Subject: Six-axis handling robots for our machine-tending cells

We build cells that load machine tools and presses, and need a floor-mounted six-axis handling robot, 1,500 a year. It lifts 50 kg, gripper included. The load's centre lies up to 150 mm ahead of the tool flange and 150 mm off its axis. Reach is 2,061 mm from the base axis to the wrist centre. On a plinth, the wrist centre must also get 1,000 mm below the robot's feet.

The robot must turn 180° either way about its base. In some cells it stands in a 750 mm gap with its arm straight ahead and can't turn. There it must carry the load over its own top and set it down behind. We need 160°/s on the three main axes, 220°/s on the first two wrist axes and 320°/s at the flange. It should return to a taught point within 0.1 mm.

Our floor plates are laid for eight M20 screws, on 390 × 320 and 230 × 400 mm about the base axis, and two 16 mm pins, 382 mm apart and 186 mm behind it. They and our forklifts allow 650 kg. Grippers fit ISO 9409-1-80-6-M8. The control cabinets exist: 400 V, 4 kVA, one cable to the base. We need 24 signal cores and two 8 mm air lines at the elbow.

Coolant mist is everywhere: IP54, and IP67 at the wrist, which gets sprayed. If a fault drives a main axis past its travel at full speed and load, only parts that a fitter can unbolt may be spent. The robot must know its position after a power cut.

You are a foundry with its own machine shop. We know that you can't finish gear teeth once they are hard.

# The design

**What the load asks of each axis**

I split the reach first. The shoulder axis (L) stands 540 mm up and 145 mm ahead of the base axis (S). The lower arm is 870 mm long. The forearm runs 1,025 mm out from a line 210 mm above the elbow axis (U), so 145 + 870 + √(1025² + 210²) = 2,061 mm. With the lower arm leaning 135° forward, the wrist centre hangs at 540 − 615 − 1,046 = −1,121 mm.

The flange is 175 mm from the wrist centre, so the load's centre is at most √(325² + 150²) = 358 mm from it. That is 176 N m on the wrist's roll (R) and bend (B) axes, to which the wrist adds about 15. The flange axis (T) sees 50 × 9.81 × 0.15 = 74 N m. At full stretch L holds 50 × 9.81 × 2.27 = 1,113 N m of load and, I estimate, 1,670 of arm. U holds 689 and about 400.

Against that, L has 2,800 N m rated and 7,000 peak, from a 3.7 kW motor and a cycloidal reducer of 141 : 1. U has 1,078 and 2,695 from 2 kW and 161 : 1. Stretched out and standing still, L is at its rating and U about 1 % over it, so every kilogram beyond the elbow counts. R, B and T have 310, 245 and 170 N m from three 1 kW motors, which is ample. S carries no weight. Its 4,900 N m peak turns about 643 kg m² at 7.6 rad/s², which gives full speed in 0.4 s.

**Over its own head in a narrow gap**

Going from level in front to level behind, with the lower arm upright, takes 180° at the elbow. A parallel link with the elbow's motor down at the shoulder would save weight up there, but it locks before 180°. So U gets its own motor and reducer on its axis, and 286° of travel.

A lower arm on each side of the elbow would be stiffer. The second one would stand where the L motor is and push that motor outboard: 353 + 212 + 245 = 810 mm, too wide for the gap. I use one arm, on the right. It bows outward, so that its inner face is 172 mm from the centre plane where the elbow's motors swing past. The nearest motor plug reaches 135 mm.

Base, turret and lower arm are ductile iron. In the lower arm I need stiffness in a box that thins to 100 mm; in the other two, weight loads no lifting axis. Elbow, nose, forearm and wrist are aluminium A356, since iron there would overload L and U. The forearm is a tube of 100 mm with a 9 mm wall. About 500 N m where its taper ends gives 9 MPa on a modulus of 54 cm³, so stiffness governs. All are sand cast: 1,500 a year is about six a working day, and the shapes need cores. That asks for draft, 3 mm of stock on machined faces, and openings that hold the cores.

**Driving a wrist from a metre away**

Two 5.6 kg motors at the wrist would cost U another 110 N m that it doesn't have. The three wrist motors therefore sit behind the elbow case, almost over the U axis. Each drives a 68-tooth gear from a 24-tooth pinion. The first feeds R's hollow reducer, the second a tube, and the third a shaft inside that tube. Bevel gears at the wrist turn the tube's motion into B. For T, the shaft's motion goes through a bevel pair, a pair of spur gears in a flat case, and another bevel pair. No cable runs along the forearm.

The reducers' ratios decide whether this works. The inner shaft is 20 mm thick and spans 838 mm, so it whirls near 3,450 rpm. With all the reduction at the wrist it would run at about 4,900. With 29 : 1 there, and the rest ahead of the shaft, it makes 360 / 6 × 29 = 1,740 rpm and needs no middle bearing.

We can't finish hard teeth, so the spur gears are hobbed, case-hardened and sent out to be honed. The bevels are milled straight, hardened and lapped outside in pairs, then set with shims. Backlash ahead of a reducer is divided by its ratio: 0.06 mm at the S gears becomes 0.06 / 102 / 33.9 × 2,061 = 0.04 mm at full reach.

**A full circle, and still a stop**

A motor on the S axis would block the way for the leads. It stands 130 mm off the axis and drives a 102-tooth gear round a cable tube of 62 mm bore. Below, the leads lie in a loose loop inside the base's drum, which takes up the turn.

A fixed stop costs S the width of stop and dog, so it can't give 180° both ways. Instead the dog pushes a lever of 25 mm plate, which swings 22° before it rests on a post with a polyurethane sleeve. An overrun brings ½ × 643 × 3.14² = 3.2 kJ. I estimate that the bending lever, the sleeve and friction can take up 3.9. If the fault keeps the motor pushing with 4,900 N m, the 0.7 left lasts only 8°, so a limit switch must cut it; none is in the model yet.

L and U meet buffers of soft aluminium. Rubber's force rises from nothing, so for the same peak and stroke it absorbs about half as much, and then throws the arm back. An L buffer has 1,103 mm² and flows at 125 MPa, so it starts at 138 kN and shortens by 17 mm for 2.9 kJ.

**Keeping coolant out, and building it**

O-rings close the reducer and motor pilots, lip seals the turning shafts, and gaskets the wrist's gear lid, the connector plate, the bottom cover and the blank over the spare fieldbus opening. Without the last two, mist would reach the 400 V leads behind them. The bottom cover is 2 mm sheet and has twelve screws, 89 mm apart: with six it would bow about fourteen times as far between them, and could lift off its gasket. One bearing sleeve lies open in the wrist's fork and carries a seal, so both sleeves are hardened stainless steel. The harness climbs the lower arm's outer face on laser-cut, bent brackets and ends at the elbow, where a plate carries the user's connector and air unions. Motors, reducers, bearings, seals, connectors and the battery's board are bought.

Assembly starts with the S reducer, centre gear and cable tube in the base. Turret, shoulder drive and lower arm follow. Elbow and upper arm are built on the bench. Pilots centre each reducer joint and one diamond pin clocks it. The wrist motors go in last, a few millimetres off centre so that their pinions pass the gears behind their own. Then come the last of the grease and the rest of the harness. Zero holes and marks on the joints serve calibration. A battery behind the connector plate keeps the encoders' counts; it is changed by drawing that plate out 0.3 m.

**Against the enquiry**

- Load: R, B and T met. At full stretch L is at its rating and U about 1 % over it, but a hold asks only 2,783 / 141 = 19.7 of the 23.5 N m that L's motor is rated for, and 1,089 / 161 = 6.8 of the 9.5 of U's. The 1 % is over the rating of U's reducer, which is for wear in motion, so both can hold the load. How warm the motors get in long holds is to be tested.
- Reach: met, 2,061 mm, and 1,121 mm below the feet.
- Full turn, and over the top: met, ±180° and 286° at the elbow.
- Gap: met, about 640 mm of 750 over the guard's screws and the L motor's lead. With the base axis in the middle, 375 − 353 = 22 mm is left on the right.
- Speeds: met as top speeds, 180, 178 and 178°/s, then 250, 250 and 360. Lifting the full load at full stretch at 160°/s would take about 7.8 kW from L's 3.7 kW motor, or 3.0 kW from U's 2 kW motor. No such lift outlasts half a turn, 180 / 160 = 1.1 s, and before losses it takes no more torque than the hold above. So only short bursts are asked, but at over twice the motors' rated speeds, and these are to be tested.
- Return within 0.1 mm: to be tested. There are no encoders on the joints' outputs, and the reducers' own play adds to the gears'. Each arcminute at S is 2,061 / 3,438 = 0.6 mm at full reach, so taught points must be approached from one side.
- Mass: met, 570 kg of 650.
- Floor plate, flange, signal cores and air lines: met, with M20 holes on 390 × 320 and 230 × 400 mm, 16 mm pins 382 mm apart and 186 mm behind, six M8 on 80 mm, 24 poles and two 8 mm unions.
- 400 V through one cable: met, but the 24 signal cores have their own inlet. If they too must come in that cable, which I have yet to ask, they need poles in the main connector. 4 kVA: to be tested, since the motors total 12.4 kW and can't all work at full power together. The buyer's control has to cap their joint draw, on average at 4 kVA and in peaks at what the cabinet bears, which slows combined moves; whether it can is to be asked. Whether the cabinet bears L's 7.8 kW for a second is part of the test; if not, that lift is slowed even on its own.
- IP54 and IP67: to be tested. First the harness sleeve's forks and the empty fieldbus tube's end at the elbow must be closed: both are open and lead into the base.
- Overrun: to be tested, once S has the limit switch that cuts its motor. Lever and sleeve, or one buffer, are then renewed. I estimate that the base's iron also yields by up to 0.05 mm at the lip of the stop post's seat, which must be made wider.
- Position after a power cut: met, while the battery lasts. Its board has a second socket, so that the new pack is plugged in before the old one comes out and the 400 V can stay off. Each of the two sockets has a diode, since the old pack's lithium cells can burst if the new one charges them.
- 1,500 a year: needs outside honing and lapping; whether they keep up with six robots a day is to be worked out. The wrist reducers' ratings are what I ask of a supplier, not catalogue values.

design.py (build123d, millimetres) builds the pieces and their assembly, and ends with product, the parts list, where each made piece names the folder of its shop programs. Its other words: bodies: what moves as one, the first standing still; joins: how the copies of a body hold; joints: a tree, each at 0 in the pose drawn; stops: copies that meet at the end of a range; couples: gears, screws, belts and cables; followers: pushed along until they touch; cables: drawn only; order: each copy with the way it comes from, and how far; show: about six seconds of the product at work; stands: false if it is held, hung or bolted down; mounted: what a wall, door or bench holds; pushed: stays until it is moved on; yearly: how many are made in a year; spec: the ratings, loads, sizes and flows of such a product; drives: what moves each axis; tools: tool points with their payload. Part 1 of 5:

FILE: design.py
"""Six-axis handling robot: 50 kg payload, 2061 mm reach. Its axes are S, L, U, R, B and T."""

import math
from collections import namedtuple
from functools import cache

from build123d import *


# ---------------------------------------------------------------- how sizes are written down
# An outline is a list of corners (u, v); a third number rounds the corner, or chamfers it if negative.
# Machined features stand on a face: a plane whose z points out of the work, toward the tool.
Holes = namedtuple("Holes", "name face spots d depth kind sink", defaults=("drill", None))  # sink: (d, height) cleared above the face
Seat = namedtuple("Seat", "name face d height free lead", defaults=(0, 0))  # round; free: open in its middle; lead: chamfer of a fit
Flat = namedtuple("Flat", "name face length width height")  # a milled face, with round corners
Recess = namedtuple("Recess", "name face d height")  # round, behind a narrower bore
Dowel = namedtuple("Dowel", "d length spot direction")  # half of it in each piece
Keyseat = namedtuple("Keyseat", "width height depth start end")  # a parallel key on a shaft's +x side
Bearing = namedtuple("Bearing", "name bore outer width")
LipSeal = namedtuple("LipSeal", "shaft bore width")
Post = namedtuple("Post", "foot sunk boss")  # the diameter and depth of what is sunk in the base, and the boss round it
Billet = namedtuple("Billet", "d length screw seat")  # a crush buffer; its screw's head lies on a seat so far above its foot
Motor = namedtuple("Motor", "frame flange length pilot pitch screw shaft reach key brake tail")
Cycloid = namedtuple("Cycloid", "flange thick pilot rear body front carrier out sun crank")
Compact = namedtuple("Compact", "flange thick pilot rear body front output out shaft section tap hollow")
Spur = namedtuple("Spur", "module teeth start end")
Bevel = namedtuple("Bevel", "module teeth mate width")
Panel = namedtuple("Panel", "outline holes folds taps windows", defaults=((), (), (), ()))  # sheet metal; holes and taps: (u, v, d)
Fold = namedtuple("Fold", "start end angle panel radius", defaults=(3,))  # a panel to the left of an edge: u along it, v away from the bend

WAYS = {"+X": ((1, 0, 0), (0, 1, 0)), "-X": ((-1, 0, 0), (0, 1, 0)), "+Y": ((0, 1, 0), (1, 0, 0)),
        "-Y": ((0, -1, 0), (1, 0, 0)), "+Z": ((0, 0, 1), (1, 0, 0)), "-Z": ((0, 0, -1), (1, 0, 0))}


def facing(way, x=0, y=0, z=0):
    return Plane((x, y, z), x_dir=WAYS[way][1], z_dir=WAYS[way][0])


def polar(radius, angles):
    return [(radius * math.cos(math.radians(a)), radius * math.sin(math.radians(a))) for a in angles]


def circle(radius, count, first=0):
    return polar(radius, [first + 360 * k / count for k in range(count)])


def clusters(radius, middles, offsets):
    return polar(radius, [m + o for m in middles for o in offsets])


def grid(us, vs):
    return [(u, v) for u in us for v in vs]


def flipped(spots):
    """The same spots, seen from the other side."""
    return [(u, -v) for u, v in spots]


def leant(angle, spots):
    """Spots (x, z) of the lower arm, as they lie in the turret when the arm leans so far forward."""
    c, s = math.cos(math.radians(angle)), math.sin(math.radians(angle))
    return [(SHOULDER_X + x * c + z * s, SHOULDER_Z - x * s + z * c, *corner) for x, z, *corner in spots]


def both_sides(half):
    """An outline that is symmetric about v = 0, from its upper half."""
    return half + [(u, -v, *r) for u, v, *r in half[::-1] if v]


def oblong(u0, u1, v0, v1, radius=0):
    return [(u0, v0, radius), (u1, v0, radius), (u1, v1, radius), (u0, v1, radius)]


ALONG_X, ALONG_Y, AGAINST_Y = facing("+X"), facing("+Y"), facing("-Y")
CENTRE = [(0, 0)]
ACROSS = (-1, 1)

# ---------------------------------------------------------------- axes and pose
SHOULDER_X, SHOULDER_Z = 145, 540
LOWER_ARM, ELBOW_RISE, FOREARM, HAND = 870, 210, 1025, 175
POSE_L, POSE_U, POSE_B = -29, 7, -66  # from the lower arm upright, the forearm square to it and the wrist straight
L_RANGE, U_RANGE, OVERRUN = (-90, 135), (-80, 206), 1  # the buffers of L and U are met so far beyond each end

# ---------------------------------------------------------------- shop standards
STOCK = 3  # left on cast faces that are machined
DRAFT = 1.5
LEAD = 0.5  # lead-in chamfer
SLIP = 0.03  # taken off a spigot
PRESS, TIGHT, FREE_FIT = 0.02, 0.012, 0.01  # added to a shaft under a gear and under a bearing, and to the seat of a bearing's other ring, which slides
KEY_PLAY = 0.06  # added to the keyway of a pinion that slides on a motor's shaft and is clamped by its end screw: it is broached to D10, the sliding fit of DIN 6885
MILL_CORNER = 11
HEAD = {3: 5.5, 4: 7, 5: 8.5, 6: 10, 8: 13, 10: 16, 12: 18, 16: 24, 20: 30}  # ISO 4762
HEX = {3: 2.5, 4: 3, 5: 4, 6: 5, 8: 6, 10: 8, 12: 10, 16: 14, 20: 17}
CLEAR = {3: 3.4, 4: 4.5, 5: 5.5, 6: 6.6, 8: 9, 10: 11, 12: 13.5, 16: 17.5, 20: 22}  # ISO 273
SINK = {4: 8, 5: 10, 6: 11, 8: 14, 10: 18, 12: 20, 16: 26, 20: 40}
PLUG, PLUG_PITCH, PLUG_LENGTH = 10, 1, 8  # taper plugs DIN 906, which seal in their threads; each gear room has one to fill it and one to vent it
SHIM = 0.5  # DIN 988; drawn at its middle thickness, and chosen at assembly to set a bevel pair's contact and backlash
ZERO_PIN, ZERO_MARK = 8, 4  # at an axis's zero a pin drops through two reamed holes (S, L, U), or two drilled marks lie in line (R, B, T)
CORD = 2  # O-rings: squeezed by a fifth, in a groove 1.35 cords wide
GROOVE_DEPTH, GROOVE_WIDTH = 0.78 * CORD, 1.35 * CORD

# ---------------------------------------------------------------- bought drives
LARGE = Motor(frame=180, flange=18, length=215, pilot=114.3, pitch=200, screw=12, shaft=35, reach=60, key=Keyseat(10, 8, 5, 14, 54), brake=116, tail=90)
MEDIUM = Motor(frame=130, flange=12, length=150, pilot=110, pitch=145, screw=8, shaft=24, reach=45, key=Keyseat(8, 7, 4, 12, 40), brake=112, tail=80)
SMALL = Motor(frame=100, flange=10, length=150, pilot=80, pitch=115, screw=6, shaft=19, reach=40, key=Keyseat(6, 6, 3.5, 10, 32), brake=97, tail=72)
MOTOR_SPIGOT, MOTOR_CAP, SHAFT_SCREW, SHAFT_TAP, SHAFT_GRIP = 4, 30, 8, 18, 14
S_RV = Cycloid(flange=346, thick=24, pilot=290, rear=33, body=300, front=72, carrier=276, out=81, sun=50, crank=82)
L_RV = Cycloid(flange=332, thick=22, pilot=262, rear=24, body=266, front=94, carrier=248, out=103, sun=14, crank=62)
U_RV = Cycloid(flange=244, thick=18, pilot=184, rear=34, body=188, front=50, carrier=176, out=58, sun=11, crank=44)
# The wrist's reducers are single-stage cycloidal units, each with a pair of angular-contact bearings. Their ratios are low, so that the gears ahead of them run slowly.
R_UNIT = Compact(flange=168, thick=14, pilot=136, rear=68, body=136, front=29, output=118, out=33, shaft=58, section=10, tap=16, hollow=72)  # the carrier's bore leaves the input's end open to an anvil
R_INPUT_SEAL = LipSeal(R_UNIT.shaft, R_UNIT.hollow, 8)  # in that bore, on the input's end: it keeps the reducer's grease out of the forearm
B_UNIT = Compact(flange=140, thick=10, pilot=100, rear=14, body=114, front=51, output=102, out=56, shaft=26, section=8, tap=16, hollow=12)
T_UNIT = Compact(flange=136, thick=10, pilot=100, rear=8, body=113, front=38, output=90, out=39, shaft=26, section=7, tap=13, hollow=12)
ECCENTRIC, SMALL_ECCENTRIC = 1.5, 1
S_PLANETS, L_PLANETS, U_PLANETS = 0, 30, 90  # direction of the first crank
S_RATIO, L_RATIO, U_RATIO, WRIST_RATIO = 34.86, 141, 161, {"R": 43, "B": 29, "T": 29}

B6803, B6902 = Bearing("6803", 17, 26, 5), Bearing("6902", 15, 28, 7)
B7906, B6807, B6809, B6818 = Bearing("7906", 30, 47, 9), Bearing("6807", 35, 47, 7), Bearing("6809", 45, 58, 7), Bearing("6818", 90, 115, 13)
B6910 = Bearing("6910", 50, 72, 12)

# One dowel clocks each bolted joint, and leaves it one way to go together; a spot is seen from the side of the reducer's output. The pilot alone centres the joint, so the dowel is
# a diamond pin: its round half is pressed in, and the two lands of its head lie along the bolt circle, which leaves the head 0.18 either way toward the pilot.
DIAMOND_PLAY, DIAMOND_LAND, DIAMOND_FLANK = 0.08, {6: 1, 8: 1.6}, 30  # taken off the head; the width of its lands, as in DIN 6321 C; the angle of its flats
DOWELS = {name: Dowel(d, length, *polar(radius, [angle]), angle) for name, d, length, radius, angle in (
    ("S case", 8, 20, 161, 0), ("S carrier", 8, 20, 124, 330), ("L case", 8, 20, 146, 0), ("L carrier", 8, 20, 100, 90), ("U case", 8, 20, 108, 0), ("U carrier", 8, 20, 77, 60),
    ("nose", 8, 20, 113, 90), ("R case", 6, 16, 76, 0), ("R carrier", 6, 16, 47, 0), ("root", 6, 16, 68, 0), ("B case", 6, 16, 63, 0), ("B carrier", 6, 16, 33, 0),
    ("cover", 6, 16, 81, 330), ("T case", 6, 16, 62, 90), ("T carrier", 6, 16, 31, 90))}


def motor_spots(motor):
    return circle(motor.pitch / 2, 4, 45)


def mouth(name, face, d):
    """The lead-in of a bore that is cut from its other end, in line with the seat there."""
    return Seat(name, face.offset(-LEAD), d, LEAD, d, LEAD)


def sealed_bore(name, face, d, depth, free):
    """A spigot's bore below that face, with a recess at its mouth for an O-ring."""
    return [Seat(f"{name} seal recess", face.offset(-GROOVE_DEPTH), d + 2 * GROOVE_WIDTH, GROOVE_DEPTH, free), Seat(f"{name} bore", face.offset(-depth), d, depth - GROOVE_DEPTH, free, LEAD)]


def dowel_hole(name, face, behind=False):
    dowel = DOWELS[name]
    return Holes("dowel hole", face, flipped([dowel.spot]) if behind else [dowel.spot], dowel.d, dowel.length / 2 + 0.5, "ream")


def grease_port(face, spots, depth, way=5, sink=None):
    """A plug's thread, and the narrower way from it into the gear room."""
    return [Holes("grease plug", face, spots, PLUG, PLUG_LENGTH + 1, "fine tap", sink), Holes("grease way", face, spots, way, depth)]


def zero_hole(face, spot, depth, d=ZERO_PIN):
    return Holes("zero hole", face, [spot], d, depth, "ream")


def buffer_screw(face, billet):
    return Holes("buffer screw", face, CENTRE, billet.screw, 2 * billet.screw + 2, "tap")


def zero_mark(face):
    return Holes("zero mark", face, CENTRE, ZERO_MARK, 1, "dimple")


def sliding(key):
    return key._replace(width=key.width + KEY_PLAY)


def shaft_screw(motor):
    return 6 if motor is SMALL else SHAFT_SCREW


# ---------------------------------------------------------------- base (origin: under its feet, on the S axis)
FOOT_Z, ANCHOR_SEAT, RELIEF_Z, BASE_TOP = 32, 30, 8, 183
FOOT = both_sides([(203, 0), (203, 105, 30), (228, 135, 30), (228, 185, 45), (172, 228, 45), (92, 228, 30), (70, 213, 40),
                   (-70, 213, 40), (-92, 228, 30), (-172, 228, 45), (-228, 185, 45), (-228, 110, 15), (-190, 110)])
PAD_X, PAD_Y = 84, 122  # the four feet begin here
DRUM_FOOT, DRUM_TOP, DRUM_WALL = 190, 175, 14
RIB_ROWS = [(25, 219, 19), (162, 205, 16), (173, 193, 13)]  # z, reach, half width
BOX_BACK, BOX_FRONT, BOX_HALF, BOX_TOP, BOX_WALL = -385, -215, 142, 218, 12
DUCT_HALF, DUCT_TOP = 128, 172
HATCH = oblong(-119, 119, 30, 194, 10)
BUMPER_X, BUMPER_Y, LEVER_X, STOP_Z = -295, 80, -345, 225
POST_SPOTS = [(LEVER_X, 0), (BUMPER_X, -BUMPER_Y), (BUMPER_X, BUMPER_Y)]  # the stop lever's pivot and its two stops
POST_D, POST_FLOOR = 48, 16
PIVOT, BUMPER = Post(foot=POST_D, sunk=55, boss=68), Post(foot=60, sunk=65, boss=94)
POST_SEATS = [(post, spot, STOP_Z - post.sunk) for post, spot in zip((PIVOT, BUMPER, BUMPER), POST_SPOTS)]
PIVOT_ROOT, STOP_ROOT = 72, 56  # each boss goes on under the box's roof, the two stops' out to its walls
# The floor of the S gear room: it holds the grease under the reducer, with a lip seal round the turning cable tube.
SUMP_UNDER, SUMP_TOP, SUMP_BOSS, SUMP_SEAL_TOP, SUMP_SEAL = 130, 142, 110, 145, LipSeal(68, 85, 10)
SUMP_BORE, SUMP_PORT = SUMP_SEAL.shaft + 6, facing("+Y", 0, 179, SUMP_TOP + 3)
EARTH_X, EARTH_Y, EARTH_Z = -362, 42, 46  # the base's own earth point
ANCHOR_ENTRY = 3  # the anchor screws are drawn only this far into the user's base plate
ANCHOR, ANCHOR_SPOTS = 20, grid((-195, 195), (-160, 160)) + grid((-115, 115), (-200, 200))
LOCATING_PIN, LOCATING_SPOTS = (16, 60), grid([-186], (-191, 191))  # they go on into the user's base plate, and are drawn only as far as the anchor screws
S_ZERO = (-222, -55)
S_CASE_SPOTS = circle(161, 12, 15)
PLATE_Z, PLATE_T = 112, 4
GASKET_T, GASKET_SQUEEZE = 1, 0.15  # under the connector plate, the bottom cover and the fieldbus blank
PLATE_SPOTS = [s for s in grid((-129, 0, 129), (-92, 0, 92)) if s != (0, 0)]
FLOOR_Z, FLOOR_D, FLOOR_T, FLOOR_SPOTS = 14, 364, 2, circle(172, 12, 15)
BASE_CUTS = [
    *[Flat("foot", facing("-Z", i * 158, j * 177), 170, 130, STOCK + 1) for i, j in grid(ACROSS, ACROSS)],
    Seat("bottom cover seat", facing("-Z", z=FLOOR_Z), FLOOR_D + 2, FLOOR_Z + STOCK, 316),
    Seat("top face", facing("+Z", z=BASE_TOP), 362, STOCK + 1, 280),
    Seat("reducer bore", facing("+Z", z=BASE_TOP - S_RV.rear - 1), S_RV.pilot, S_RV.rear + 1, 280, 1),
    Seat("seal boss", facing("+Z", z=SUMP_SEAL_TOP), SUMP_BOSS + 10, STOCK + 1, SUMP_SEAL.shaft - 4),
    Seat("seal seat", facing("+Z", z=SUMP_SEAL_TOP - SUMP_SEAL.width), SUMP_SEAL.bore, SUMP_SEAL.width, SUMP_SEAL.shaft - 4, 1),
    Seat("tube clearance", facing("+Z", z=SUMP_UNDER - 1), SUMP_BORE, SUMP_SEAL_TOP - SUMP_SEAL.width - SUMP_UNDER + 1, SUMP_SEAL.shaft - 4),
    Flat("stop bosses", facing("+Z", -314, 0, STOP_Z), 148, 270, STOCK + 1),
    *[Seat("post seat", facing("+Z", *spot, floor), post.foot, post.sunk, 0, LEAD) for post, spot, floor in POST_SEATS],
    Seat("earth face", facing("-X", EARTH_X, EARTH_Y, EARTH_Z), 28, STOCK + 1),
    Flat("rear face", facing("-X", BOX_BACK, 0, 114), 310, 236, 2 * STOCK + 1),
    Holes("anchor holes", facing("+Z", z=ANCHOR_SEAT), ANCHOR_SPOTS, CLEAR[ANCHOR], ANCHOR_SEAT, sink=(SINK[ANCHOR], 9)),
    Holes("reducer screws", facing("+Z", z=BASE_TOP), S_CASE_SPOTS, 12, 24, "tap"),
    dowel_hole("S case", facing("+Z", z=BASE_TOP)),
    Holes("locating holes", facing("+Z", z=FOOT_Z), LOCATING_SPOTS, LOCATING_PIN[0], FOOT_Z, "ream"),
    zero_hole(facing("+Z", z=BOX_TOP), S_ZERO, 10),
    *[Holes("post screws", facing("+Z", z=floor), [spot], 12, POST_FLOOR, "tap through") for _, spot, floor in POST_SEATS],
    Holes("earth screw", facing("-X", EARTH_X, EARTH_Y, EARTH_Z), CENTRE, 4, 8, "tap"),
    Holes("connector plate screws", facing("-X", BOX_BACK, 0, PLATE_Z), PLATE_SPOTS, 6, 12, "tap"),
    Holes("bottom cover screws", facing("-Z", z=FLOOR_Z), FLOOR_SPOTS, 6, 10, "tap"),
    *grease_port(SUMP_PORT, CENTRE, 40),  # S is filled and drained here, and vented on the turret
]

# ---------------------------------------------------------------- turret (same origin)
S_OUT = BASE_TOP + S_RV.out
DECK_Z, DECK_TOP, PLATFORM, HUB_TOP = S_OUT - 4, 292, 330, 335
DECK = both_sides([(238, 0), (238, 55, 90), (196, 150, 90), (128, 222, 10), (-128, 222, 10), (-212, 135, 80), (-238, 40, 20), (-256, 28, 8), (-256, 0)])
TERRACE = [(222, 110, 40), (124, 220, 8), (-124, 220, 8), (-200, 110, 40), (-200, -110, 40), (-124, -220, 8), (124, -220, 8), (222, -110, 40)]
TERRACE_TOP = [(196, 90, 40), (120, 218, 8), (-120, 218, 8), (-172, 95, 40), (-172, -95, 40), (-120, -218, 8), (120, -218, 8), (175, -80, 40)]
RIM_X, RIM_Y, RIM_Z, RIM_PITCH = 105, 226, 296.5, 40
RIM_PANEL, RIM_PANEL_Y = oblong(-80, 80, 298, 319, 3), 216  # sunk in each side of the deck
CHEEK_R, CHEEK_OUT, CHEEK_IN, L_MOTOR_Y, GUSSET_T = 170, -72, 8, 12, 20
CHEEK_ROWS = [  # z, rear, front, outer face, reach of the gusset
    (286, 24, 214, -90, 104), (322, 32, 219, -82, 102), (340, 44, 221, -72, 98), (365, 48, 222, -70, 96), (405, 36, 250, -70, 96), (445, 10, 280, -70, 94), (490, -10, 300, -70, 58), (536, -18, 308, -70, 14)]
EAR = [(128, 690), (128, 752, 8), (166, 752, 8), (174, 747), (220, 747, 10), (220, 670)]
EAR_Y, EAR_T, EAR_HOLE, LASHING_SPOT = -10, 20, 12, (200, 718)
L_ZERO = (7, 198)  # from the L axis: through the ear's upper hole into the lower arm's lug
DECK_CORNER = oblong(100, 180, 110, 221, 6)  # the deck is square at its far front corner
S_CENTRES, S_BEARING, TOWER_TOP = 130, 120, 432  # the S motor: its distance and direction from the axis, and its height
S_MOTOR_X, S_MOTOR_Y = polar(S_CENTRES, [S_BEARING])[0]
TOWER_ROWS = [(300, 70, 66), (375, 70, 66), (404, 90, 16), (TOWER_TOP + STOCK, 90, 16)]  # z, half width, corner
GEAR_ROOM, GEAR_ROOM_TOP, TUBE_D, TUBE_BORE, TUBE_END, TUBE_FOOT, TUBE_TOP = 222, 300, 72, 62, SUMP_UNDER - 1, 160, 330
POCKET_TOP, POCKET_WALL, HUB_D, TOWER_FOOT = 308, 15, 300, 144  # the deck is cored from below, between its ribs, and left thick enough to feed the seats on it
DECK_RIBS = [oblong(i * RIM_X - 15, i * RIM_X + 15, j * 165 - 70, j * 165 + 70) for i, j in grid(ACROSS, ACROSS)] + [oblong(100, 240, -88, 44)]
FOOT_HOLLOWS = [(oblong(72, 178, -50, -14, 8), 386), (oblong(90, 178, -74, 20, 12), POCKET_TOP)]  # under the cheek, up to that height
S_OUT_SPOTS = polar(124, [*range(20, 61, 10), *range(180, 211, 10), *range(240, 301, 10)])
L_CASE_SPOTS = circle(146, 16, 11.25)
DOG_X, DOG_SIZE, DOG_SUNK, DOG_SPOTS = 206, (44, 56, 53), 20, grid([-6], (-15, 15))  # the dog of the S stop stands in a pocket, whose walls take the blow
# The stops of L are two buffers of soft aluminium, which flows at 125 MPa: one on the lower arm's lug, which meets a slope on the turret, and one on the turret, which that lug meets.
# The drive's peak torque puts 30 MPa on them. At full speed, reach and load (550 kg m2 with the rotor, 2.9 kJ with the arm's fall) one is crushed from 48 to 31 by 138 to 214 kN,
# within 4.5 degrees and before any castings meet, and is then renewed.
L_BUFFER, L_STOP_R, L_STOP_Y, L_LUG_FRONT = Billet(d=40, length=48, screw=8, seat=12), 222, -66, 20
REAR_STOP, FRONT_STOP_WIDTH = (-66, L_STOP_Y, 352), 46
FRONT_STOP = [(190, 278, 4), (224, 278, 8), *leant(L_RANGE[1] + OVERRUN, [(L_LUG_FRONT + L_BUFFER.length, L_STOP_R + along, 4) for along in (32, -32)]), (200, 356, 8)]
BRACKET_X, BRACKET_Y, BRACKET_SPOTS = -140, -142, grid((-15, 15), (-20, 20))
STAY_X, STAY_Y, STAY_SPOTS = -163, -40, grid([0], (-10, 10))
TURRET_CUTS = [
    Seat("underside", facing("-Z", z=DECK_Z), 304, STOCK + 1, 210),
    Seat("carrier seat", facing("-Z", z=S_OUT), S_RV.carrier, S_OUT - DECK_Z, 210, 1),
    Seat("bearing seat", facing("-Z", z=GEAR_ROOM_TOP + B6818.width + 0.5), B6818.outer + 2 * FREE_FIT, B6818.width + 1.5, 60, 1),
    Seat("bearing relief", facing("-Z", z=GEAR_ROOM_TOP + B6818.width + 4), 106, 3.5, 60),
    Seat("tube bore", facing("-Z", z=TUBE_TOP), TUBE_D, TUBE_TOP - GEAR_ROOM_TOP - B6818.width - 4, 56, 1),
    Flat("dog seat", facing("-Z", DOG_X, 0, DECK_Z), 72, 92, STOCK + 1),
    Flat("dog pocket", facing("-Z", DOG_X, 0, DECK_Z + DOG_SUNK), DOG_SIZE[0] + 0.2, DOG_SIZE[1] + 0.2, DOG_SUNK),
    Seat("S motor face", facing("+Z", S_MOTOR_X, S_MOTOR_Y, TOWER_TOP), 140, STOCK + 1, 104),
    Flat("S motor flange", facing("+Z", S_MOTOR_X, S_MOTOR_Y, TOWER_TOP), 184, 184, STOCK + 1),
    Seat("S motor pilot", facing("+Z", S_MOTOR_X, S_MOTOR_Y, TOWER_TOP - 6), LARGE.pilot, 6, 90, LEAD),
    Seat("S pinion bearing seat", facing("+Z", S_MOTOR_X, S_MOTOR_Y, GEAR_ROOM_TOP - STOCK), B6910.outer + 2 * FREE_FIT, 28 + STOCK, 60),  # it runs out into the gear room
    Flat("bracket seat", facing("+Z", BRACKET_X, BRACKET_Y, HUB_TOP), 70, 80, STOCK + 1),
    Flat("stay seat", facing("+Z", STAY_X, STAY_Y, HUB_TOP), 44, 68, STOCK + 1),
    Seat("buffer seat", facing("+Z", *REAR_STOP), L_BUFFER.d + 14, STOCK + 1),
    Seat("L reducer face", facing("-Y", SHOULDER_X, CHEEK_OUT, SHOULDER_Z), L_RV.flange + 4, STOCK + 1, 250),
    Seat("L reducer bore", facing("-Y", SHOULDER_X, CHEEK_OUT + L_RV.rear + 2, SHOULDER_Z), L_RV.pilot, L_RV.rear + 2, 236, 1),
    Flat("L motor face", facing("+Y", SHOULDER_X, L_MOTOR_Y, SHOULDER_Z), 200, 200, STOCK + 1),
    Seat("L motor pilot", facing("-Y", SHOULDER_X, L_MOTOR_Y + 1, SHOULDER_Z), LARGE.pilot, L_MOTOR_Y - CHEEK_IN + 26, 100),
    mouth("L motor pilot", facing("+Y", SHOULDER_X, L_MOTOR_Y, SHOULDER_Z), LARGE.pilot),
    *[Flat("rim pad", facing(way, i * RIM_X, j * RIM_Y, RIM_Z), 52, 96, STOCK + 1) for way, j in (("-Y", -1), ("+Y", 1)) for i in ACROSS],
    Holes("carrier screws", facing("+Z", z=HUB_TOP - 2), S_OUT_SPOTS, CLEAR[12], HUB_TOP - 2 - S_OUT, sink=(SINK[12], 4)),
    Holes("S motor screws", facing("+Z", S_MOTOR_X, S_MOTOR_Y, TOWER_TOP), motor_spots(LARGE), LARGE.screw, 20, "tap"),
    Holes("L reducer screws", facing("-Y", SHOULDER_X, CHEEK_OUT, SHOULDER_Z), L_CASE_SPOTS, 12, 22, "tap"),
    Holes("L motor screws", facing("+Y", SHOULDER_X, L_MOTOR_Y, SHOULDER_Z), motor_spots(LARGE), LARGE.screw, 20, "tap"),
    *[Holes(name, facing(way, 0, j * RIM_Y, RIM_Z), grid((-RIM_X, RIM_X), heights), d, depth, "tap") for way, j in (("-Y", -1), ("+Y", 1))
      for name, heights, d, depth in (("user holes", (-RIM_PITCH / 2, RIM_PITCH / 2), 12, 20), ("rim block screws", [0], 5, 12))],
    Holes("dog screws", facing("-Z", DOG_X, 0, DECK_Z + DOG_SUNK), DOG_SPOTS, 12, 23, "tap"),
    Holes("bracket screws", facing("+Z", BRACKET_X, BRACKET_Y, HUB_TOP), BRACKET_SPOTS, 6, 12, "tap"),
    Holes("stay screws", facing("+Z", STAY_X, STAY_Y, HUB_TOP), STAY_SPOTS, 6, 12, "tap"),
    buffer_screw(facing("+Z", *REAR_STOP), L_BUFFER),
    Holes("lashing holes", facing("-Y", 0, EAR_Y - EAR_T, 0), [LASHING_SPOT], EAR_HOLE, EAR_T),
    dowel_hole("S carrier", facing("-Z", z=S_OUT), behind=True),
    dowel_hole("L case", facing("-Y", SHOULDER_X, CHEEK_OUT, SHOULDER_Z)),
    zero_hole(facing("+Z", z=DECK_TOP), S_ZERO, DECK_TOP - DECK_Z),
    zero_hole(facing("-Y", SHOULDER_X, EAR_Y - EAR_T, SHOULDER_Z), L_ZERO, EAR_T, EAR_HOLE),
    *grease_port(facing("+Y", SHOULDER_X, CHEEK_IN, SHOULDER_Z), [(0, -112)], 24),  # of L
    *grease_port(facing("+Z", z=HUB_TOP), [(-86, -14)], HUB_TOP - GEAR_ROOM_TOP + 1),  # the two vents of S
    *grease_port(facing("+Y", S_MOTOR_X, S_MOTOR_Y + TOWER_ROWS[0][1], 366), CENTRE, 17),
]

# ---------------------------------------------------------------- lower arm (origin: on the L axis; z along the arm)
ARM_PARTING, ARM_WALL = -190, 11
ARM_ROWS = [  # z, outer face, inner face, half width at the outer face, at the parting and at the inner face, outer corner
    (0, -204, -106, 134, 138, 156, 14), (45, -213, -104, 136, 140, 153, 14), (100, -240, -101, 120, 128, 141, 20),
    (160, -242, -99, 108, 114, 119, 22), (250, -242, -99, 104, 107, 100, 22), (340, -243, -124, 104, 107, 95, 22),
    (450, -271, -163, 104, 106, 96, 22), (510, -272, -172, 104, 106, 97, 22), (650, -272, -172, 104, 107, 99, 24),
    (755, -272, -160, 98, 113, 113, 28), (800, -240, -150, 100, 117, 121, 24), (850, -192, -140, 104, 118, 121, 12)]
L_FACE, L_SEAT, U_FACE, U_SEAT = -212, CHEEK_OUT - L_RV.out, -184, -160
L_HUB = [(0, -L_FACE + STOCK), (141, -L_FACE + STOCK, 7), (144, 178, 12), (166, 152, 14), (166, 108, 3), (0, 108)]
L_FLANK, L_FLANKS = [(130, 140), (130, -L_FACE + STOCK), (152, -L_FACE + STOCK, 8), (165, 160, 20), (165, 140)], ((6, 34), (146, 174), (247, 293))  # the hub is fuller between those directions
L_HOLLOW = [(0, 169), (137, 169, 4), (137, 128, 8), (155, 113, 6), (155, 80), (0, 80)]
U_HUB = [(0, -U_FACE + STOCK), (106, -U_FACE + STOCK, 22), (126, 162, 22), (126, 138, 3), (0, 138)]
U_HOLLOW = [(0, 154), (98, 154, 4), (98, 110), (0, 110)]
THIRDS_L, THIRDS_U = (90, 210, 330), (30, 150, 270)
L_BIG_SPOTS, L_SMALL_SPOTS = clusters(88, THIRDS_L, (-10, 10)), clusters(113, THIRDS_L, (-30, -18, -6, 6, 18, 30))
U_BIG_SPOTS, U_SMALL_SPOTS = clusters(58, THIRDS_U, (-12, 12)), clusters(77, THIRDS_U, (-16, 0, 16))
LOW_PAD, HIGH_PAD, PAD_PITCH = (-248, 284), (-276, 553), 84  # y and z of the pads under the harness plates
WINDOWS, WINDOW_D = (205, 615), 60  # core holes
L_LUG, L_LUG_HOLLOW = oblong(-136, L_LUG_FRONT, 182, 250, 8), oblong(-84, -14, 198, 240, 10)
U_LUG, REAR_LUG = oblong(95, 130, 728, 768, 5), oblong(-142, -90, 196, 240, 6)
# The stop of U: a dog on the elbow carries two such buffers, which meet the ends of a block on the lower arm. At full speed and load (0.87 kJ with the rotor and the forearm's fall)
# one is crushed from 32 to 19.5 by 54 to 90 kN, within 5 degrees. That gives 110 MPa in the dog and 150 in the block.
U_DOG_WAY, U_DOG_HALF, U_STOP_R, U_STOP_Y, U_BUFFER = 35, 22, 143, -128, Billet(d=26, length=32, screw=6, seat=8)  # the dog's direction, its half angle over the buffers, and their place
U_BLOCK_ENDS, U_BLOCK_Y = (U_DOG_WAY + U_DOG_HALF + U_RANGE[1] + OVERRUN - 360, U_DOG_WAY - U_DOG_HALF + U_RANGE[0] - OVERRUN), U_STOP_Y + U_BUFFER.d / 2
U_BLOCK = [*polar(120, U_BLOCK_ENDS[:1]), *[(*p, r) for p, r in zip(polar(157, (U_BLOCK_ENDS[0], sum(U_BLOCK_ENDS) / 2, U_BLOCK_ENDS[1])), (2, 130, 2))], *polar(120, (U_BLOCK_ENDS[1], sum(U_BLOCK_ENDS) / 2))]
U_ZERO = (31, -137)  # from the U axis: through the elbow's lug into that block
ARM_CUTS = [
    Seat("shoulder face", facing("-Y", y=L_FACE), 270, 34),
    Seat("elbow face", facing("-Y", 0, U_FACE, LOWER_ARM), 190, 86),
    *[Flat("plate pad", facing("-Y", 0, y, z), 156, 64, STOCK + 1) for y, z in (LOW_PAD, HIGH_PAD)],
    Seat("L carrier face", facing("+Y", y=L_SEAT + 4), 268, 4, 0),
    Seat("L carrier seat", facing("+Y", y=L_SEAT), L_RV.carrier, 4, 0, 1),
    Seat("U carrier face", facing("+Y", 0, U_SEAT + 4, LOWER_ARM), 190, 4, 0),
    Seat("U carrier seat", facing("+Y", 0, U_SEAT, LOWER_ARM), U_RV.carrier, 4, 0, 1),
    Seat("L screw clearance", facing("+Y", y=-110), 316, 13, 290),
    Seat("U flange clearance", facing("+Y", 0, -134, LOWER_ARM), U_RV.flange + 6, U_BLOCK_Y + 135, 230),
    dowel_hole("L carrier", facing("+Y", y=L_SEAT), behind=True),
    dowel_hole("U carrier", facing("+Y", 0, U_SEAT, LOWER_ARM), behind=True),
    zero_hole(facing("+Y", y=-46), *flipped([L_ZERO]), 10, EAR_HOLE),
    buffer_screw(facing("+X", L_LUG_FRONT, L_STOP_Y, L_STOP_R), L_BUFFER),
    zero_hole(facing("+Y", 0, U_BLOCK_Y, LOWER_ARM), *flipped([U_ZERO]), 10),
    Holes("large L screws", facing("-Y", y=L_FACE + 17), L_BIG_SPOTS, CLEAR[16], L_SEAT - L_FACE - 17, sink=(SINK[16], 17)),
    Holes("small L screws", facing("-Y", y=L_FACE + 11), L_SMALL_SPOTS, CLEAR[10], L_SEAT - L_FACE - 11, sink=(SINK[10], 11)),
    Holes("large U screws", facing("-Y", 0, U_FACE + 12, LOWER_ARM), U_BIG_SPOTS, CLEAR[12], U_SEAT - U_FACE - 12, sink=(SINK[12], 12)),
    Holes("small U screws", facing("-Y", 0, U_FACE + 11, LOWER_ARM), U_SMALL_SPOTS, CLEAR[10], U_SEAT - U_FACE - 11, sink=(SINK[10], 11)),
    Holes("pin holes", facing("-Y", y=L_FACE), polar(101, THIRDS_L), 8, 12),
    *grease_port(facing("-Y", y=L_FACE), [(0, -55)], L_SEAT - L_FACE, way=9),
    *grease_port(facing("-Y", 0, U_FACE, LOWER_ARM), [(0, 70)], U_SEAT - U_FACE, way=9),
    *[Holes("plate screws", facing("-Y", 0, y, z), grid((-PAD_PITCH / 2, PAD_PITCH / 2), [0]), 6, 11, "tap") for y, z in (LOW_PAD, HIGH_PAD)],
]

# ---------------------------------------------------------------- elbow housing (origin: on the U axis; x along the forearm)
U_MOUNT, U_MOTOR_Y = U_SEAT + U_RV.out, -28
ELBOW_HUB = [(0, U_MOUNT - STOCK), (119, U_MOUNT - STOCK, 3), (119, -52, 10), (101, -42, 8), (99, 60, 6), (0, 60)]
CASE_BACK, CASE_FRONT, CASE_R, CASE_HALF = 90, 205, 130, 118
CASE_BORE, CASE_ROOM = 190, 212
NECK_ROWS = [  # z, rear, front, outer side, inner side, corner
    (-42, 30, 120, -44, 62, 10), (0, 20, 144, -72, 68, 20), (50, 36, 172, -94, 76, 34), (100, 82, 196, -99, 86, 40), (170, 104, 200, -104, 100, 30)]
NECK_WALL, NECK_WINDOW = 14, (-8, 40)  # its core is held through the wall of the U motor's well
TABLE_TOP, TABLE_X, TABLE_HALF = ELBOW_RISE + 191, (96, 200), 68
TUNNEL, TABLE_WINDOW = oblong(118, 178, 339, 390, 14), oblong(-38, 38, 345, 389, 10)
WRIST_CENTRES, WRIST_MOTORS = 69, {"R": 90, "B": 210, "T": 330}  # the motors' distance from the forearm's axis and their directions
WRIST_SPOTS = dict(zip(WRIST_MOTORS, polar(WRIST_CENTRES, WRIST_MOTORS.values())))
MOTOR_WALL = [(-112, -81, 10), (112, -81, 10), (112, 20, 10), (52, 121, 10), (-52, 121, 10), (-112, 20, 10)]
U_CASE_SPOTS = circle(108, 12, 15)
NOSE_SPOTS = clusters(113, (90, 270), (-60, -23, 23, 60))
GUARD_FOOT, GUARD_SPOTS = (150, -122, 212), grid((-22, 22), (-18, 18))
OUTLET_FOOT, OUTLET_SPOTS = (130, 122, 210), grid((-18, 18), (-25, 25))
ELBOW_LUG = [(-2, -95), (4, -156, 12), (58, -156, 12), (62, -85)]
NECK_FRONT, NECK_BOSSES, NECK_BOSS = Plane((158, 0, 25), x_dir=(0, 1, 0), z_dir=(math.cos(math.radians(29)), 0, -math.sin(math.radians(29)))), grid([-43], (-16, 16)), 16
NECK_BOSS_TOP = 5
CHIN = oblong(180, 200, -22, 22, 4)  # a pad under the gear case
U_BUFFER_SEATS = [Plane(AGAINST_Y.location * Rot(0, 0, U_DOG_WAY + side * U_DOG_HALF) * Pos(U_STOP_R, -side * U_BUFFER.length, -U_STOP_Y) * Rot(-90 * side, 0, 0)) for side in ACROSS]
U_DOG_WIDTH, U_DOG_TOP = 32, U_STOP_Y - 15
U_DOG_ROWS = [(U_DOG_TOP, 0), (U_BLOCK_Y + 2, 0), (-97, 16), (-76, 16)]  # y, and how far its root spreads under each buffer
ELBOW_CUTS = [
    Seat("U reducer face", facing("-Y", y=U_MOUNT), U_RV.flange + 6, STOCK + 1, 172),
    Seat("U reducer bore", facing("-Y", y=U_MOUNT + U_RV.rear + 2), U_RV.pilot, U_RV.rear + 2, 160, 1),
    Flat("guard pad", facing("-Y", *GUARD_FOOT), 90, 82, STOCK + 1),
    Seat("U motor face", facing("+Y", y=U_MOTOR_Y), 172, STOCK + 1, 90),
    Seat("U motor pilot", facing("-Y", y=U_MOTOR_Y + 1), MEDIUM.pilot, 24, 100),
    mouth("U motor pilot", facing("+Y", y=U_MOTOR_Y), MEDIUM.pilot),
    Flat("outlet pad", facing("+Y", *OUTLET_FOOT), 80, 94, STOCK + 1),
    Seat("nose face", facing("+X", CASE_FRONT, 0, ELBOW_RISE), 2 * CASE_R + 6, STOCK + 1, 176),
    *sealed_bore("nose", facing("+X", CASE_FRONT, 0, ELBOW_RISE), CASE_BORE, 28, 180),
    Flat("wrist motor face", facing("-X", CASE_BACK, 0, ELBOW_RISE + 22), 246, 210, 8),
    *[Seat("wrist motor pilot", facing("-X", CASE_BACK + 6, y, ELBOW_RISE + z), SMALL.pilot, 6, 66, LEAD) for y, z in WRIST_SPOTS.values()],
    Flat("table", facing("+Z", sum(TABLE_X) / 2, 0, TABLE_TOP), 136, 168, STOCK + 1),
    Holes("U reducer screws", facing("-Y", y=U_MOUNT), U_CASE_SPOTS, 10, 25, "tap"),
    Holes("U motor screws", facing("+Y", y=U_MOTOR_Y), motor_spots(MEDIUM), MEDIUM.screw, 16, "tap"),
    Holes("nose screws", facing("+X", CASE_FRONT, 0, ELBOW_RISE), NOSE_SPOTS, 10, 23, "tap"),
    *[Holes("wrist motor screws", facing("-X", CASE_BACK, y, ELBOW_RISE + z), motor_spots(SMALL), SMALL.screw, 12, "tap") for y, z in WRIST_SPOTS.values()],
    Holes("guard screws", facing("-Y", *GUARD_FOOT), GUARD_SPOTS, 6, 11, "tap"),
    Holes("outlet plate screws", facing("+Y", *OUTLET_FOOT), OUTLET_SPOTS, 6, 11, "tap"),
    Holes("table holes", facing("+Z", sum(TABLE_X) / 2, 0, TABLE_TOP), grid((-41, 41), (-55, 55)), 8, 16, "tap"),
    Holes("lashing holes", facing("-Y", y=-52), [(18, -141), (44, -141)], 9, 20),
    dowel_hole("U case", facing("-Y", y=U_MOUNT)),
    dowel_hole("nose", facing("+X", CASE_FRONT, 0, ELBOW_RISE)),
    zero_hole(facing("-Y", y=-52), U_ZERO, 20),
    *[buffer_screw(seat, U_BUFFER) for seat in U_BUFFER_SEATS],
    Holes("boss holes", NECK_FRONT.offset(NECK_BOSS_TOP), NECK_BOSSES, 6, 8, "tap"),
    *grease_port(facing("+Y", y=U_MOTOR_Y), [(-75, 0)], 22, way=9),  # of U
    *grease_port(facing("-X", CASE_BACK, 0, ELBOW_RISE + 40), [(-78, 0), (78, 0)], 18),  # of R and the spur gears
]

# ---------------------------------------------------------------- nose, output ring and forearm (origin: on the R axis, over the U axis)
R_MOUNT, NOSE_FLANGE = 290, 226
R_OUT = R_MOUNT + R_UNIT.out
R_CASE_SPOTS, R_OUT_SPOTS, ROOT_SPOTS = circle(76, 16, 11.25), circle(47, 12, 15), clusters(68, (45, 135, 225, 315), (-19, 0, 19))
NOSE = [(R_UNIT.pilot / 2, CASE_FRONT - 6, -LEAD), ((CASE_BORE - SLIP) / 2, CASE_FRONT - 6, -1), ((CASE_BORE - SLIP) / 2, CASE_FRONT), (CASE_R, CASE_FRONT, -1),
        (CASE_R, NOSE_FLANGE, 5), (84, NOSE_FLANGE, 14), (84, R_MOUNT, -1), (R_UNIT.pilot / 2, R_MOUNT, -LEAD)]
ZERO_BLOCK, ZERO_BLOCK_SEAT = (26, 32, 11), facing("+Y", 0, 81, R_MOUNT - 18)  # the lug on top is a block of its own, since the nose is turned all round
ZERO_BLOCK_CUTS = [Holes("screw hole", facing("+Z", z=ZERO_BLOCK[2] - 5), [(0, 6)], CLEAR[5], ZERO_BLOCK[2] - 5, sink=(SINK[5], 5)), zero_mark(facing("+Z", 0, -9, ZERO_BLOCK[2]))]
NOSE_CUTS = [
    Holes("flange holes", facing("+Z", z=NOSE_FLANGE - 8), NOSE_SPOTS, CLEAR[10], NOSE_FLANGE - 8 - CASE_FRONT, sink=(22, 8)),
    Holes("reducer screws", facing("+Z", z=R_MOUNT), R_CASE_SPOTS, 6, 18, "tap"),
    dowel_hole("nose", facing("-Z", z=CASE_FRONT), behind=True),
    dowel_hole("R case", facing("+Z", z=R_MOUNT)),
    Flat("zero block seat", ZERO_BLOCK_SEAT, ZERO_BLOCK[0] + 0.1, ZERO_BLOCK[1] + 0.1, 4),
    Holes("zero block screw", ZERO_BLOCK_SEAT, ZERO_BLOCK_CUTS[0].spots, 5, 7, "tap"),
]
ROOT_X, ROOT_END, ROOT_R, ROOT_SPIGOT = 345, 410, 78, 112
R_RING = [(23, R_OUT, -LEAD), (R_UNIT.output / 2, R_OUT), (R_UNIT.output / 2, R_OUT - 3, -LEAD), (ROOT_R, R_OUT - 3, -1), (ROOT_R, ROOT_X, -1),
          ((ROOT_SPIGOT - SLIP) / 2, ROOT_X), ((ROOT_SPIGOT - SLIP) / 2, ROOT_X + 4, -LEAD), (23, ROOT_X + 4, -LEAD)]
R_RING_CUTS = [
    Holes("reducer screws", facing("+Z", z=ROOT_X - 5), R_OUT_SPOTS, CLEAR[8], ROOT_X - 5 - R_OUT, sink=(SINK[8], 9)),
    Holes("forearm screws", facing("+Z", z=ROOT_X), ROOT_SPOTS, 8, 17, "tap"),
    dowel_hole("R carrier", facing("-Z", z=R_OUT), behind=True),
    dowel_hole("root", facing("+Z", z=ROOT_X)),
    zero_mark(facing("+Y", 0, ROOT_R, R_OUT + 4)),
]
TUBE_R, TAPER_END, NECK_HALF, BARREL_R = 50, 545, 35, 51
PINION_ROOM = 44  # it ends so far behind the B axis
FOREARM_SKIN = [(0, ROOT_X - STOCK), (ROOT_R, ROOT_X - STOCK), (ROOT_R, ROOT_END, 3), (60, ROOT_END, 1), (TUBE_R, TAPER_END - 20, 300), (TUBE_R, FOREARM - 20), (0, FOREARM - 20)]
FOREARM_RIB = [(45, ROOT_X + 4), (ROOT_R + 2, ROOT_X + 4, 1), (ROOT_R + 2, ROOT_END + 6, 30), (TUBE_R - 3, TAPER_END + 12), (45, TAPER_END + 12)]
FOREARM_ROOM = [(0, ROOT_X - 40), (50, ROOT_X - 40), (50, ROOT_END + 10, 40), (41, TAPER_END - 20, 40), (41, 835, 30), (24, 885, 30), (24, FOREARM - 77), (18, FOREARM - 75),
                (18, FOREARM - PINION_ROOM), (27, FOREARM - PINION_ROOM, 3), (27, FOREARM), (0, FOREARM)]
SCOOP = [(845, 52), (895, NECK_HALF, 60), (FOREARM, NECK_HALF), (FOREARM, 70), (845, 70)]
SIDE_SCOOP = [(845, 52), (890, 42, 60), (FOREARM, 42), (FOREARM, 70), (845, 70)]
USER_PADS, USER_PITCH, USER_Z = (611.5, 811.5), 50, 57
B_MOUNT, FORK_Y = -58, 44
BARREL = [(0, B_MOUNT - STOCK), (70, B_MOUNT - STOCK), (70, -42, 3), (BARREL_R, -28, 8), (BARREL_R, FORK_Y + STOCK, 2), (0, FORK_Y + STOCK)]
BARREL_ROOM = [(0, -90), (38, -90), (38, 28, 4), (22, 28), (22, 80), (0, 80)]
B_CASE_SPOTS = circle(63, 12, 15)
B_BEARING_AT, CAP_D, CAP_AT, CAP_T, SEAL_T = 51, 50, 40, 4, 4
FORK_SEAL = LipSeal(B6809.bore, 55, SEAL_T)  # the support bearing goes in from the reducer's side, so that both seats of the B axis are bored in one set-up
FORK_BEARING_AT = FORK_Y - SEAL_T - B6809.width
FORK_CLIP, FORK_CLIP_LAND = (59.2, 1.6), 3.5  # a snap ring keeps that bearing in its seat: the groove's diameter and width, and how far the seat goes on past the bearing

# The B pinion runs in a back-to-back pair of angular-contact bearings, whose load lines lie 27 apart: the teeth's peak moment of 37 N m puts 1.4 kN on each.
# Their outer rings lie between two shims, against a shoulder and behind a circlip DIN 472.
PINION_SHOULDER, PINION_CLIP = FOREARM - B_BEARING_AT - 2 * B7906.width - SHIM, (49.5, 1.85, FOREARM - B_BEARING_AT + SHIM)  # the groove: diameter, width, start
FOREARM_CUTS = [
    Seat("root face", facing("-X", ROOT_X), 2 * ROOT_R + 8, STOCK + 1, 96),
    *sealed_bore("root", facing("-X", ROOT_X), ROOT_SPIGOT, 6, 96),
    Seat("cap bore", facing("+X", FOREARM + 20), CAP_D, 32, 0, 0),
    Seat("B pinion bearing seat", facing("+X", PINION_SHOULDER), B7906.outer + FREE_FIT, FOREARM - PINION_ROOM - PINION_SHOULDER, 34, LEAD),
    Seat("tube clearance", facing("+X", PINION_SHOULDER - 9), 42, 9, 34),
    Recess("pinion clearance", facing("+X", FOREARM - PINION_ROOM), 60, 30),
    Recess("circlip groove", facing("+X", PINION_CLIP[2]), *PINION_CLIP[:2]),
    Seat("B reducer face", facing("-Y", FOREARM, B_MOUNT), 148, STOCK + 1, 72),
    Seat("B reducer bore", facing("-Y", FOREARM, B_MOUNT + B_UNIT.rear + 1), B_UNIT.pilot, B_UNIT.rear + 1, 72, LEAD),
    Seat("B gear clearance", facing("-Y", FOREARM, -14), 82, -14 - B_MOUNT - B_UNIT.rear - 1, 62),
    Seat("support bearing mouth", facing("-Y", FOREARM, FORK_BEARING_AT - FORK_CLIP_LAND), B6809.outer + 6, STOCK + 1, 40),
    Seat("support bearing seat", facing("-Y", FOREARM, FORK_Y - SEAL_T), B6809.outer - PRESS, B6809.width + FORK_CLIP_LAND, 40, LEAD),
    Recess("snap ring groove", facing("-Y", FOREARM, FORK_BEARING_AT), *FORK_CLIP),
    Seat("fork seal seat", facing("-Y", FOREARM, FORK_Y + STOCK + 1), FORK_SEAL.bore, SEAL_T + STOCK + 1, 40),
    Seat("fork face", facing("+Y", FOREARM, FORK_Y), 108, STOCK + 1, 40),
    mouth("fork seal seat", facing("+Y", FOREARM, FORK_Y), FORK_SEAL.bore),
    *[Flat("user pad", facing("+Z", x, 0, USER_Z), 60, 100, STOCK + 1) for x in USER_PADS],
    Holes("root screws", facing("+X", ROOT_END), ROOT_SPOTS, CLEAR[8], ROOT_END - ROOT_X),
    Holes("B reducer screws", facing("-Y", FOREARM, B_MOUNT), B_CASE_SPOTS, 5, 12, "tap"),
    Holes("user holes", facing("+Z", z=USER_Z), grid(USER_PADS, (-USER_PITCH / 2, USER_PITCH / 2)), 8, 16, "tap"),
    dowel_hole("root", facing("-X", ROOT_X), behind=True),
    dowel_hole("B case", facing("-Y", FOREARM, B_MOUNT)),
    zero_mark(facing("+Z", FOREARM, B_MOUNT + 7, 70)),
    *[Holes("grease plug", facing(way, FOREARM, 8, j * BARREL_R), CENTRE, PLUG, 2 * PLUG_LENGTH, "fine tap") for way, j in (("+Z", 1), ("-Z", -1))],  # of the B and the first T bevel pair
]

# ---------------------------------------------------------------- wrist (origin: the wrist centre; x toward the flange)
RING_R, RING_OUT, RING_IN, RING_BORE = 91, -100, -62, 146
T_MOUNT, TRANSFER, B_SWING = 118, 80, 125
WRIST_ROWS = [  # x, reducer side, gear side, half height, corner
    (10, -97, 60, 89, 10), (45, -96, 62, 83, 18), (80, -87, 66, 75, 34), (104, -75, 69, 70, 54), (T_MOUNT + STOCK, -69, 69, 69, 68)]
FORK_ROOM = [(0, RING_IN), (73, RING_IN), (73, -40, 3), (BARREL_R + 2.5, -25, 3), (BARREL_R + 2.5, FORK_Y + 2), (0, FORK_Y + 2)]
CASE_SIDE, CASE_CORNER, CASE_RIM, CASE_LID, LID_CHAMFER = 52, 26, 86, 97.5, 1.5
GEAR_POCKET, LID_FLOOR, LID_GASKET_T, LID_SQUEEZE = 90, 3, 0.5, 0.1
GEAR_CASE = oblong(-CASE_SIDE, TRANSFER + CASE_SIDE, -CASE_SIDE, CASE_SIDE, CASE_CORNER)
GEAR_FLOOR, SLEEVE_FLOOR, SLEEVE_D = 75, 66, B6809.bore
COVER_SPOTS, B_OUT_SPOTS, T_CASE_SPOTS = circle(81, 12, 15), circle(45, 16, 11.25), circle(62, 12, 15)
LID_SPOTS = grid((-39, TRANSFER + 39), (-39, 39)) + grid([TRANSFER / 2], (-42, 42))
SLEEVE_SPOTS, T_GREASE = circle(27, 4, 45), facing("-Y", 100, -72)
WRIST_CUTS = [
    Seat("cover face", facing("-Y", y=RING_OUT), 2 * RING_R + 4, STOCK + 1, 134),
    Seat("ring bore", facing("-Y", y=RING_IN + 1), RING_BORE, RING_IN + 1 - RING_OUT, 134, LEAD),
    Flat("gear case rim", facing("+Y", TRANSFER / 2, CASE_RIM), 200, 120, STOCK + 1),
    Seat("inner sleeve seat", facing("-Y", y=SLEEVE_FLOOR + 1), SLEEVE_D, SLEEVE_FLOOR + 1 - FORK_Y),
    *[Seat("gear pocket", facing("+Y", x, GEAR_FLOOR), GEAR_POCKET, CASE_RIM - GEAR_FLOOR) for x in (0, TRANSFER)],
    *[Seat("flange recess", facing("+Y", x, SLEEVE_FLOOR), 64, GEAR_FLOOR - SLEEVE_FLOOR) for x in (0, TRANSFER)],
    mouth("inner sleeve seat", facing("+Y", y=SLEEVE_FLOOR), SLEEVE_D),
    Seat("outer sleeve seat", facing("+Y", TRANSFER, 4), SLEEVE_D, SLEEVE_FLOOR - 4, 0, LEAD),
    Seat("T reducer face", facing("+X", T_MOUNT), 140, 16, 0),
    Seat("T reducer bore", facing("+X", T_MOUNT - T_UNIT.rear - 1), T_UNIT.pilot, T_UNIT.rear + 1, 0, LEAD),
    Seat("bevel room", facing("+X", TRANSFER), 50, T_MOUNT - T_UNIT.rear - 1 - TRANSFER),
    Holes("cover screws", facing("-Y", y=RING_OUT), COVER_SPOTS, 8, 20, "tap"),
    Holes("lid screws", facing("+Y", y=CASE_RIM), LID_SPOTS, 5, 11, "tap"),
    *[Holes("sleeve screws", facing("+Y", x, SLEEVE_FLOOR), SLEEVE_SPOTS, 4, 9, "tap") for x in (0, TRANSFER)],
    Holes("T reducer screws", facing("+X", T_MOUNT), T_CASE_SPOTS, 5, 12, "tap"),
    dowel_hole("cover", facing("-Y", y=RING_OUT)),
    dowel_hole("T case", facing("+X", T_MOUNT)),
    zero_mark(facing("+Z", 0, RING_IN - 10, RING_R)),
    zero_mark(facing("+Z", T_MOUNT - 5, 0, 69.3)),
    *grease_port(T_GREASE, CENTRE, 48, way=9, sink=(16, 12)),  # of T and the last bevel pair
    *grease_port(facing("-Z", 104, 0, -71), CENTRE, 48),  # their vent
    *[cut for way, j in (("+Z", 1), ("-Z", -1)) for cut in grease_port(facing(way, TRANSFER / 2 - j * 16, GEAR_FLOOR + 3, j * CASE_SIDE), CENTRE, 16)],  # of the transfer gears
]
COVER_TOP, B_OUT = 127, B_UNIT.out - B_MOUNT  # the round cover stands on -y
COVER = [(0, B_OUT), (B_UNIT.output / 2, B_OUT), (B_UNIT.output / 2, B_OUT - 3, -LEAD), (68, B_OUT - 3, 2), (68, 97, -LEAD), ((RING_BORE - SLIP) / 2, 97, -LEAD),
         ((RING_BORE - SLIP) / 2, -RING_OUT), (RING_R, -RING_OUT, -1), (RING_R, 111, 5), (57, 125), (56, COVER_TOP), (0, COVER_TOP)]
COVER_CUTS = [
    Holes("inner screws", facing("+Z", z=COVER_TOP - 6.5), B_OUT_SPOTS, CLEAR[6], COVER_TOP - 6.5 - B_OUT, sink=(SINK[6], 6.5)),
    Holes("outer screws", facing("+Z", z=107), COVER_SPOTS, CLEAR[8], 107 + RING_OUT, sink=(SINK[8], 12)),
    Holes("dowel hole", facing("+Z", z=110), [DOWELS["cover"].spot], DOWELS["cover"].d, 110 + RING_OUT, "ream", (SINK[6], 9)),
    dowel_hole("B carrier", facing("-Z", z=B_OUT), behind=True),
    *grease_port(facing("+Z", z=COVER_TOP), CENTRE, COVER_TOP - B_OUT),  # of B, which is open to the bevels' room
]
LID_CUTS = [
    *[Seat("gear pocket", facing("-Z", x, 0, CASE_LID - LID_FLOOR), GEAR_POCKET, CASE_LID - LID_FLOOR - CASE_RIM) for x in (0, TRANSFER)],
    Holes("lid screws", facing("+Z", z=CASE_LID - 5), LID_SPOTS, CLEAR[5], CASE_LID - 5 - CASE_RIM, sink=(SINK[5], 5)),
]
# Tool flange to ISO 9409-1-80-6-M8: pilot 100 h6, bore 50 H7
T_OUT, FLANGE_R, FLANGE_FLAT, FLANGE_SPIGOT = T_MOUNT + T_UNIT.out, 56.5, 51, 40
FLANGE = [(0, T_OUT - 3), ((FLANGE_SPIGOT - SLIP) / 2, T_OUT - 3, -LEAD), ((FLANGE_SPIGOT - SLIP) / 2, T_OUT), (FLANGE_R, T_OUT, -LEAD), (FLANGE_R, HAND - 8, -1),
          (50, HAND - 8), (50, HAND, -1), (25, HAND, -LEAD), (25, HAND - 6), (0, HAND - 6)]
FLANGE_SIDE = Flat("flat", facing("-Z", -FLANGE_FLAT - 15, 0, HAND - 7), 30, 80, 16)
T_OUT_SPOTS = clusters(34.5, (0, 180), (-43, -18, 18, 43))
FLANGE_CUTS = [
    Holes("retaining screws", facing("+Z", z=HAND - 9), T_OUT_SPOTS, CLEAR[8], HAND - 9 - T_OUT, sink=(13.5, 9)),
    Holes("tool screws", facing("+Z", z=HAND), circle(40, 6), 8, HAND - T_OUT, "tap through"),
    Holes("large dowel hole", facing("+Z", z=HAND), [(0, -40)], 8, 14, "ream"),
    Holes("small dowel hole", facing("+Z", z=HAND), [(0, 42)], 6, 10, "ream"),
    dowel_hole("T carrier", facing("-Z", z=T_OUT), behind=True),
    zero_mark(facing("+Y", 0, FLANGE_R, T_OUT + 5)),
]

# ---------------------------------------------------------------- gears and shafts
PRESSURE_ANGLE, BACKLASH = 20, 0.06  # of a mesh, half of it off each gear: it leaves 0.04 mm at full reach from S, 0.3 arcmin at B and 1 at T
S_PINION, CENTRE_GEAR = Spur(2, 28, 130, 158), Spur(2, 102, S_OUT + 12, S_OUT + 30)  # a pinion is measured from its motor's flange
WRIST_GEARS = {"R": Spur(1.5, 68, 174, 188), "B": Spur(1.5, 68, 150, 164), "T": Spur(1.5, 68, 128, 142)}
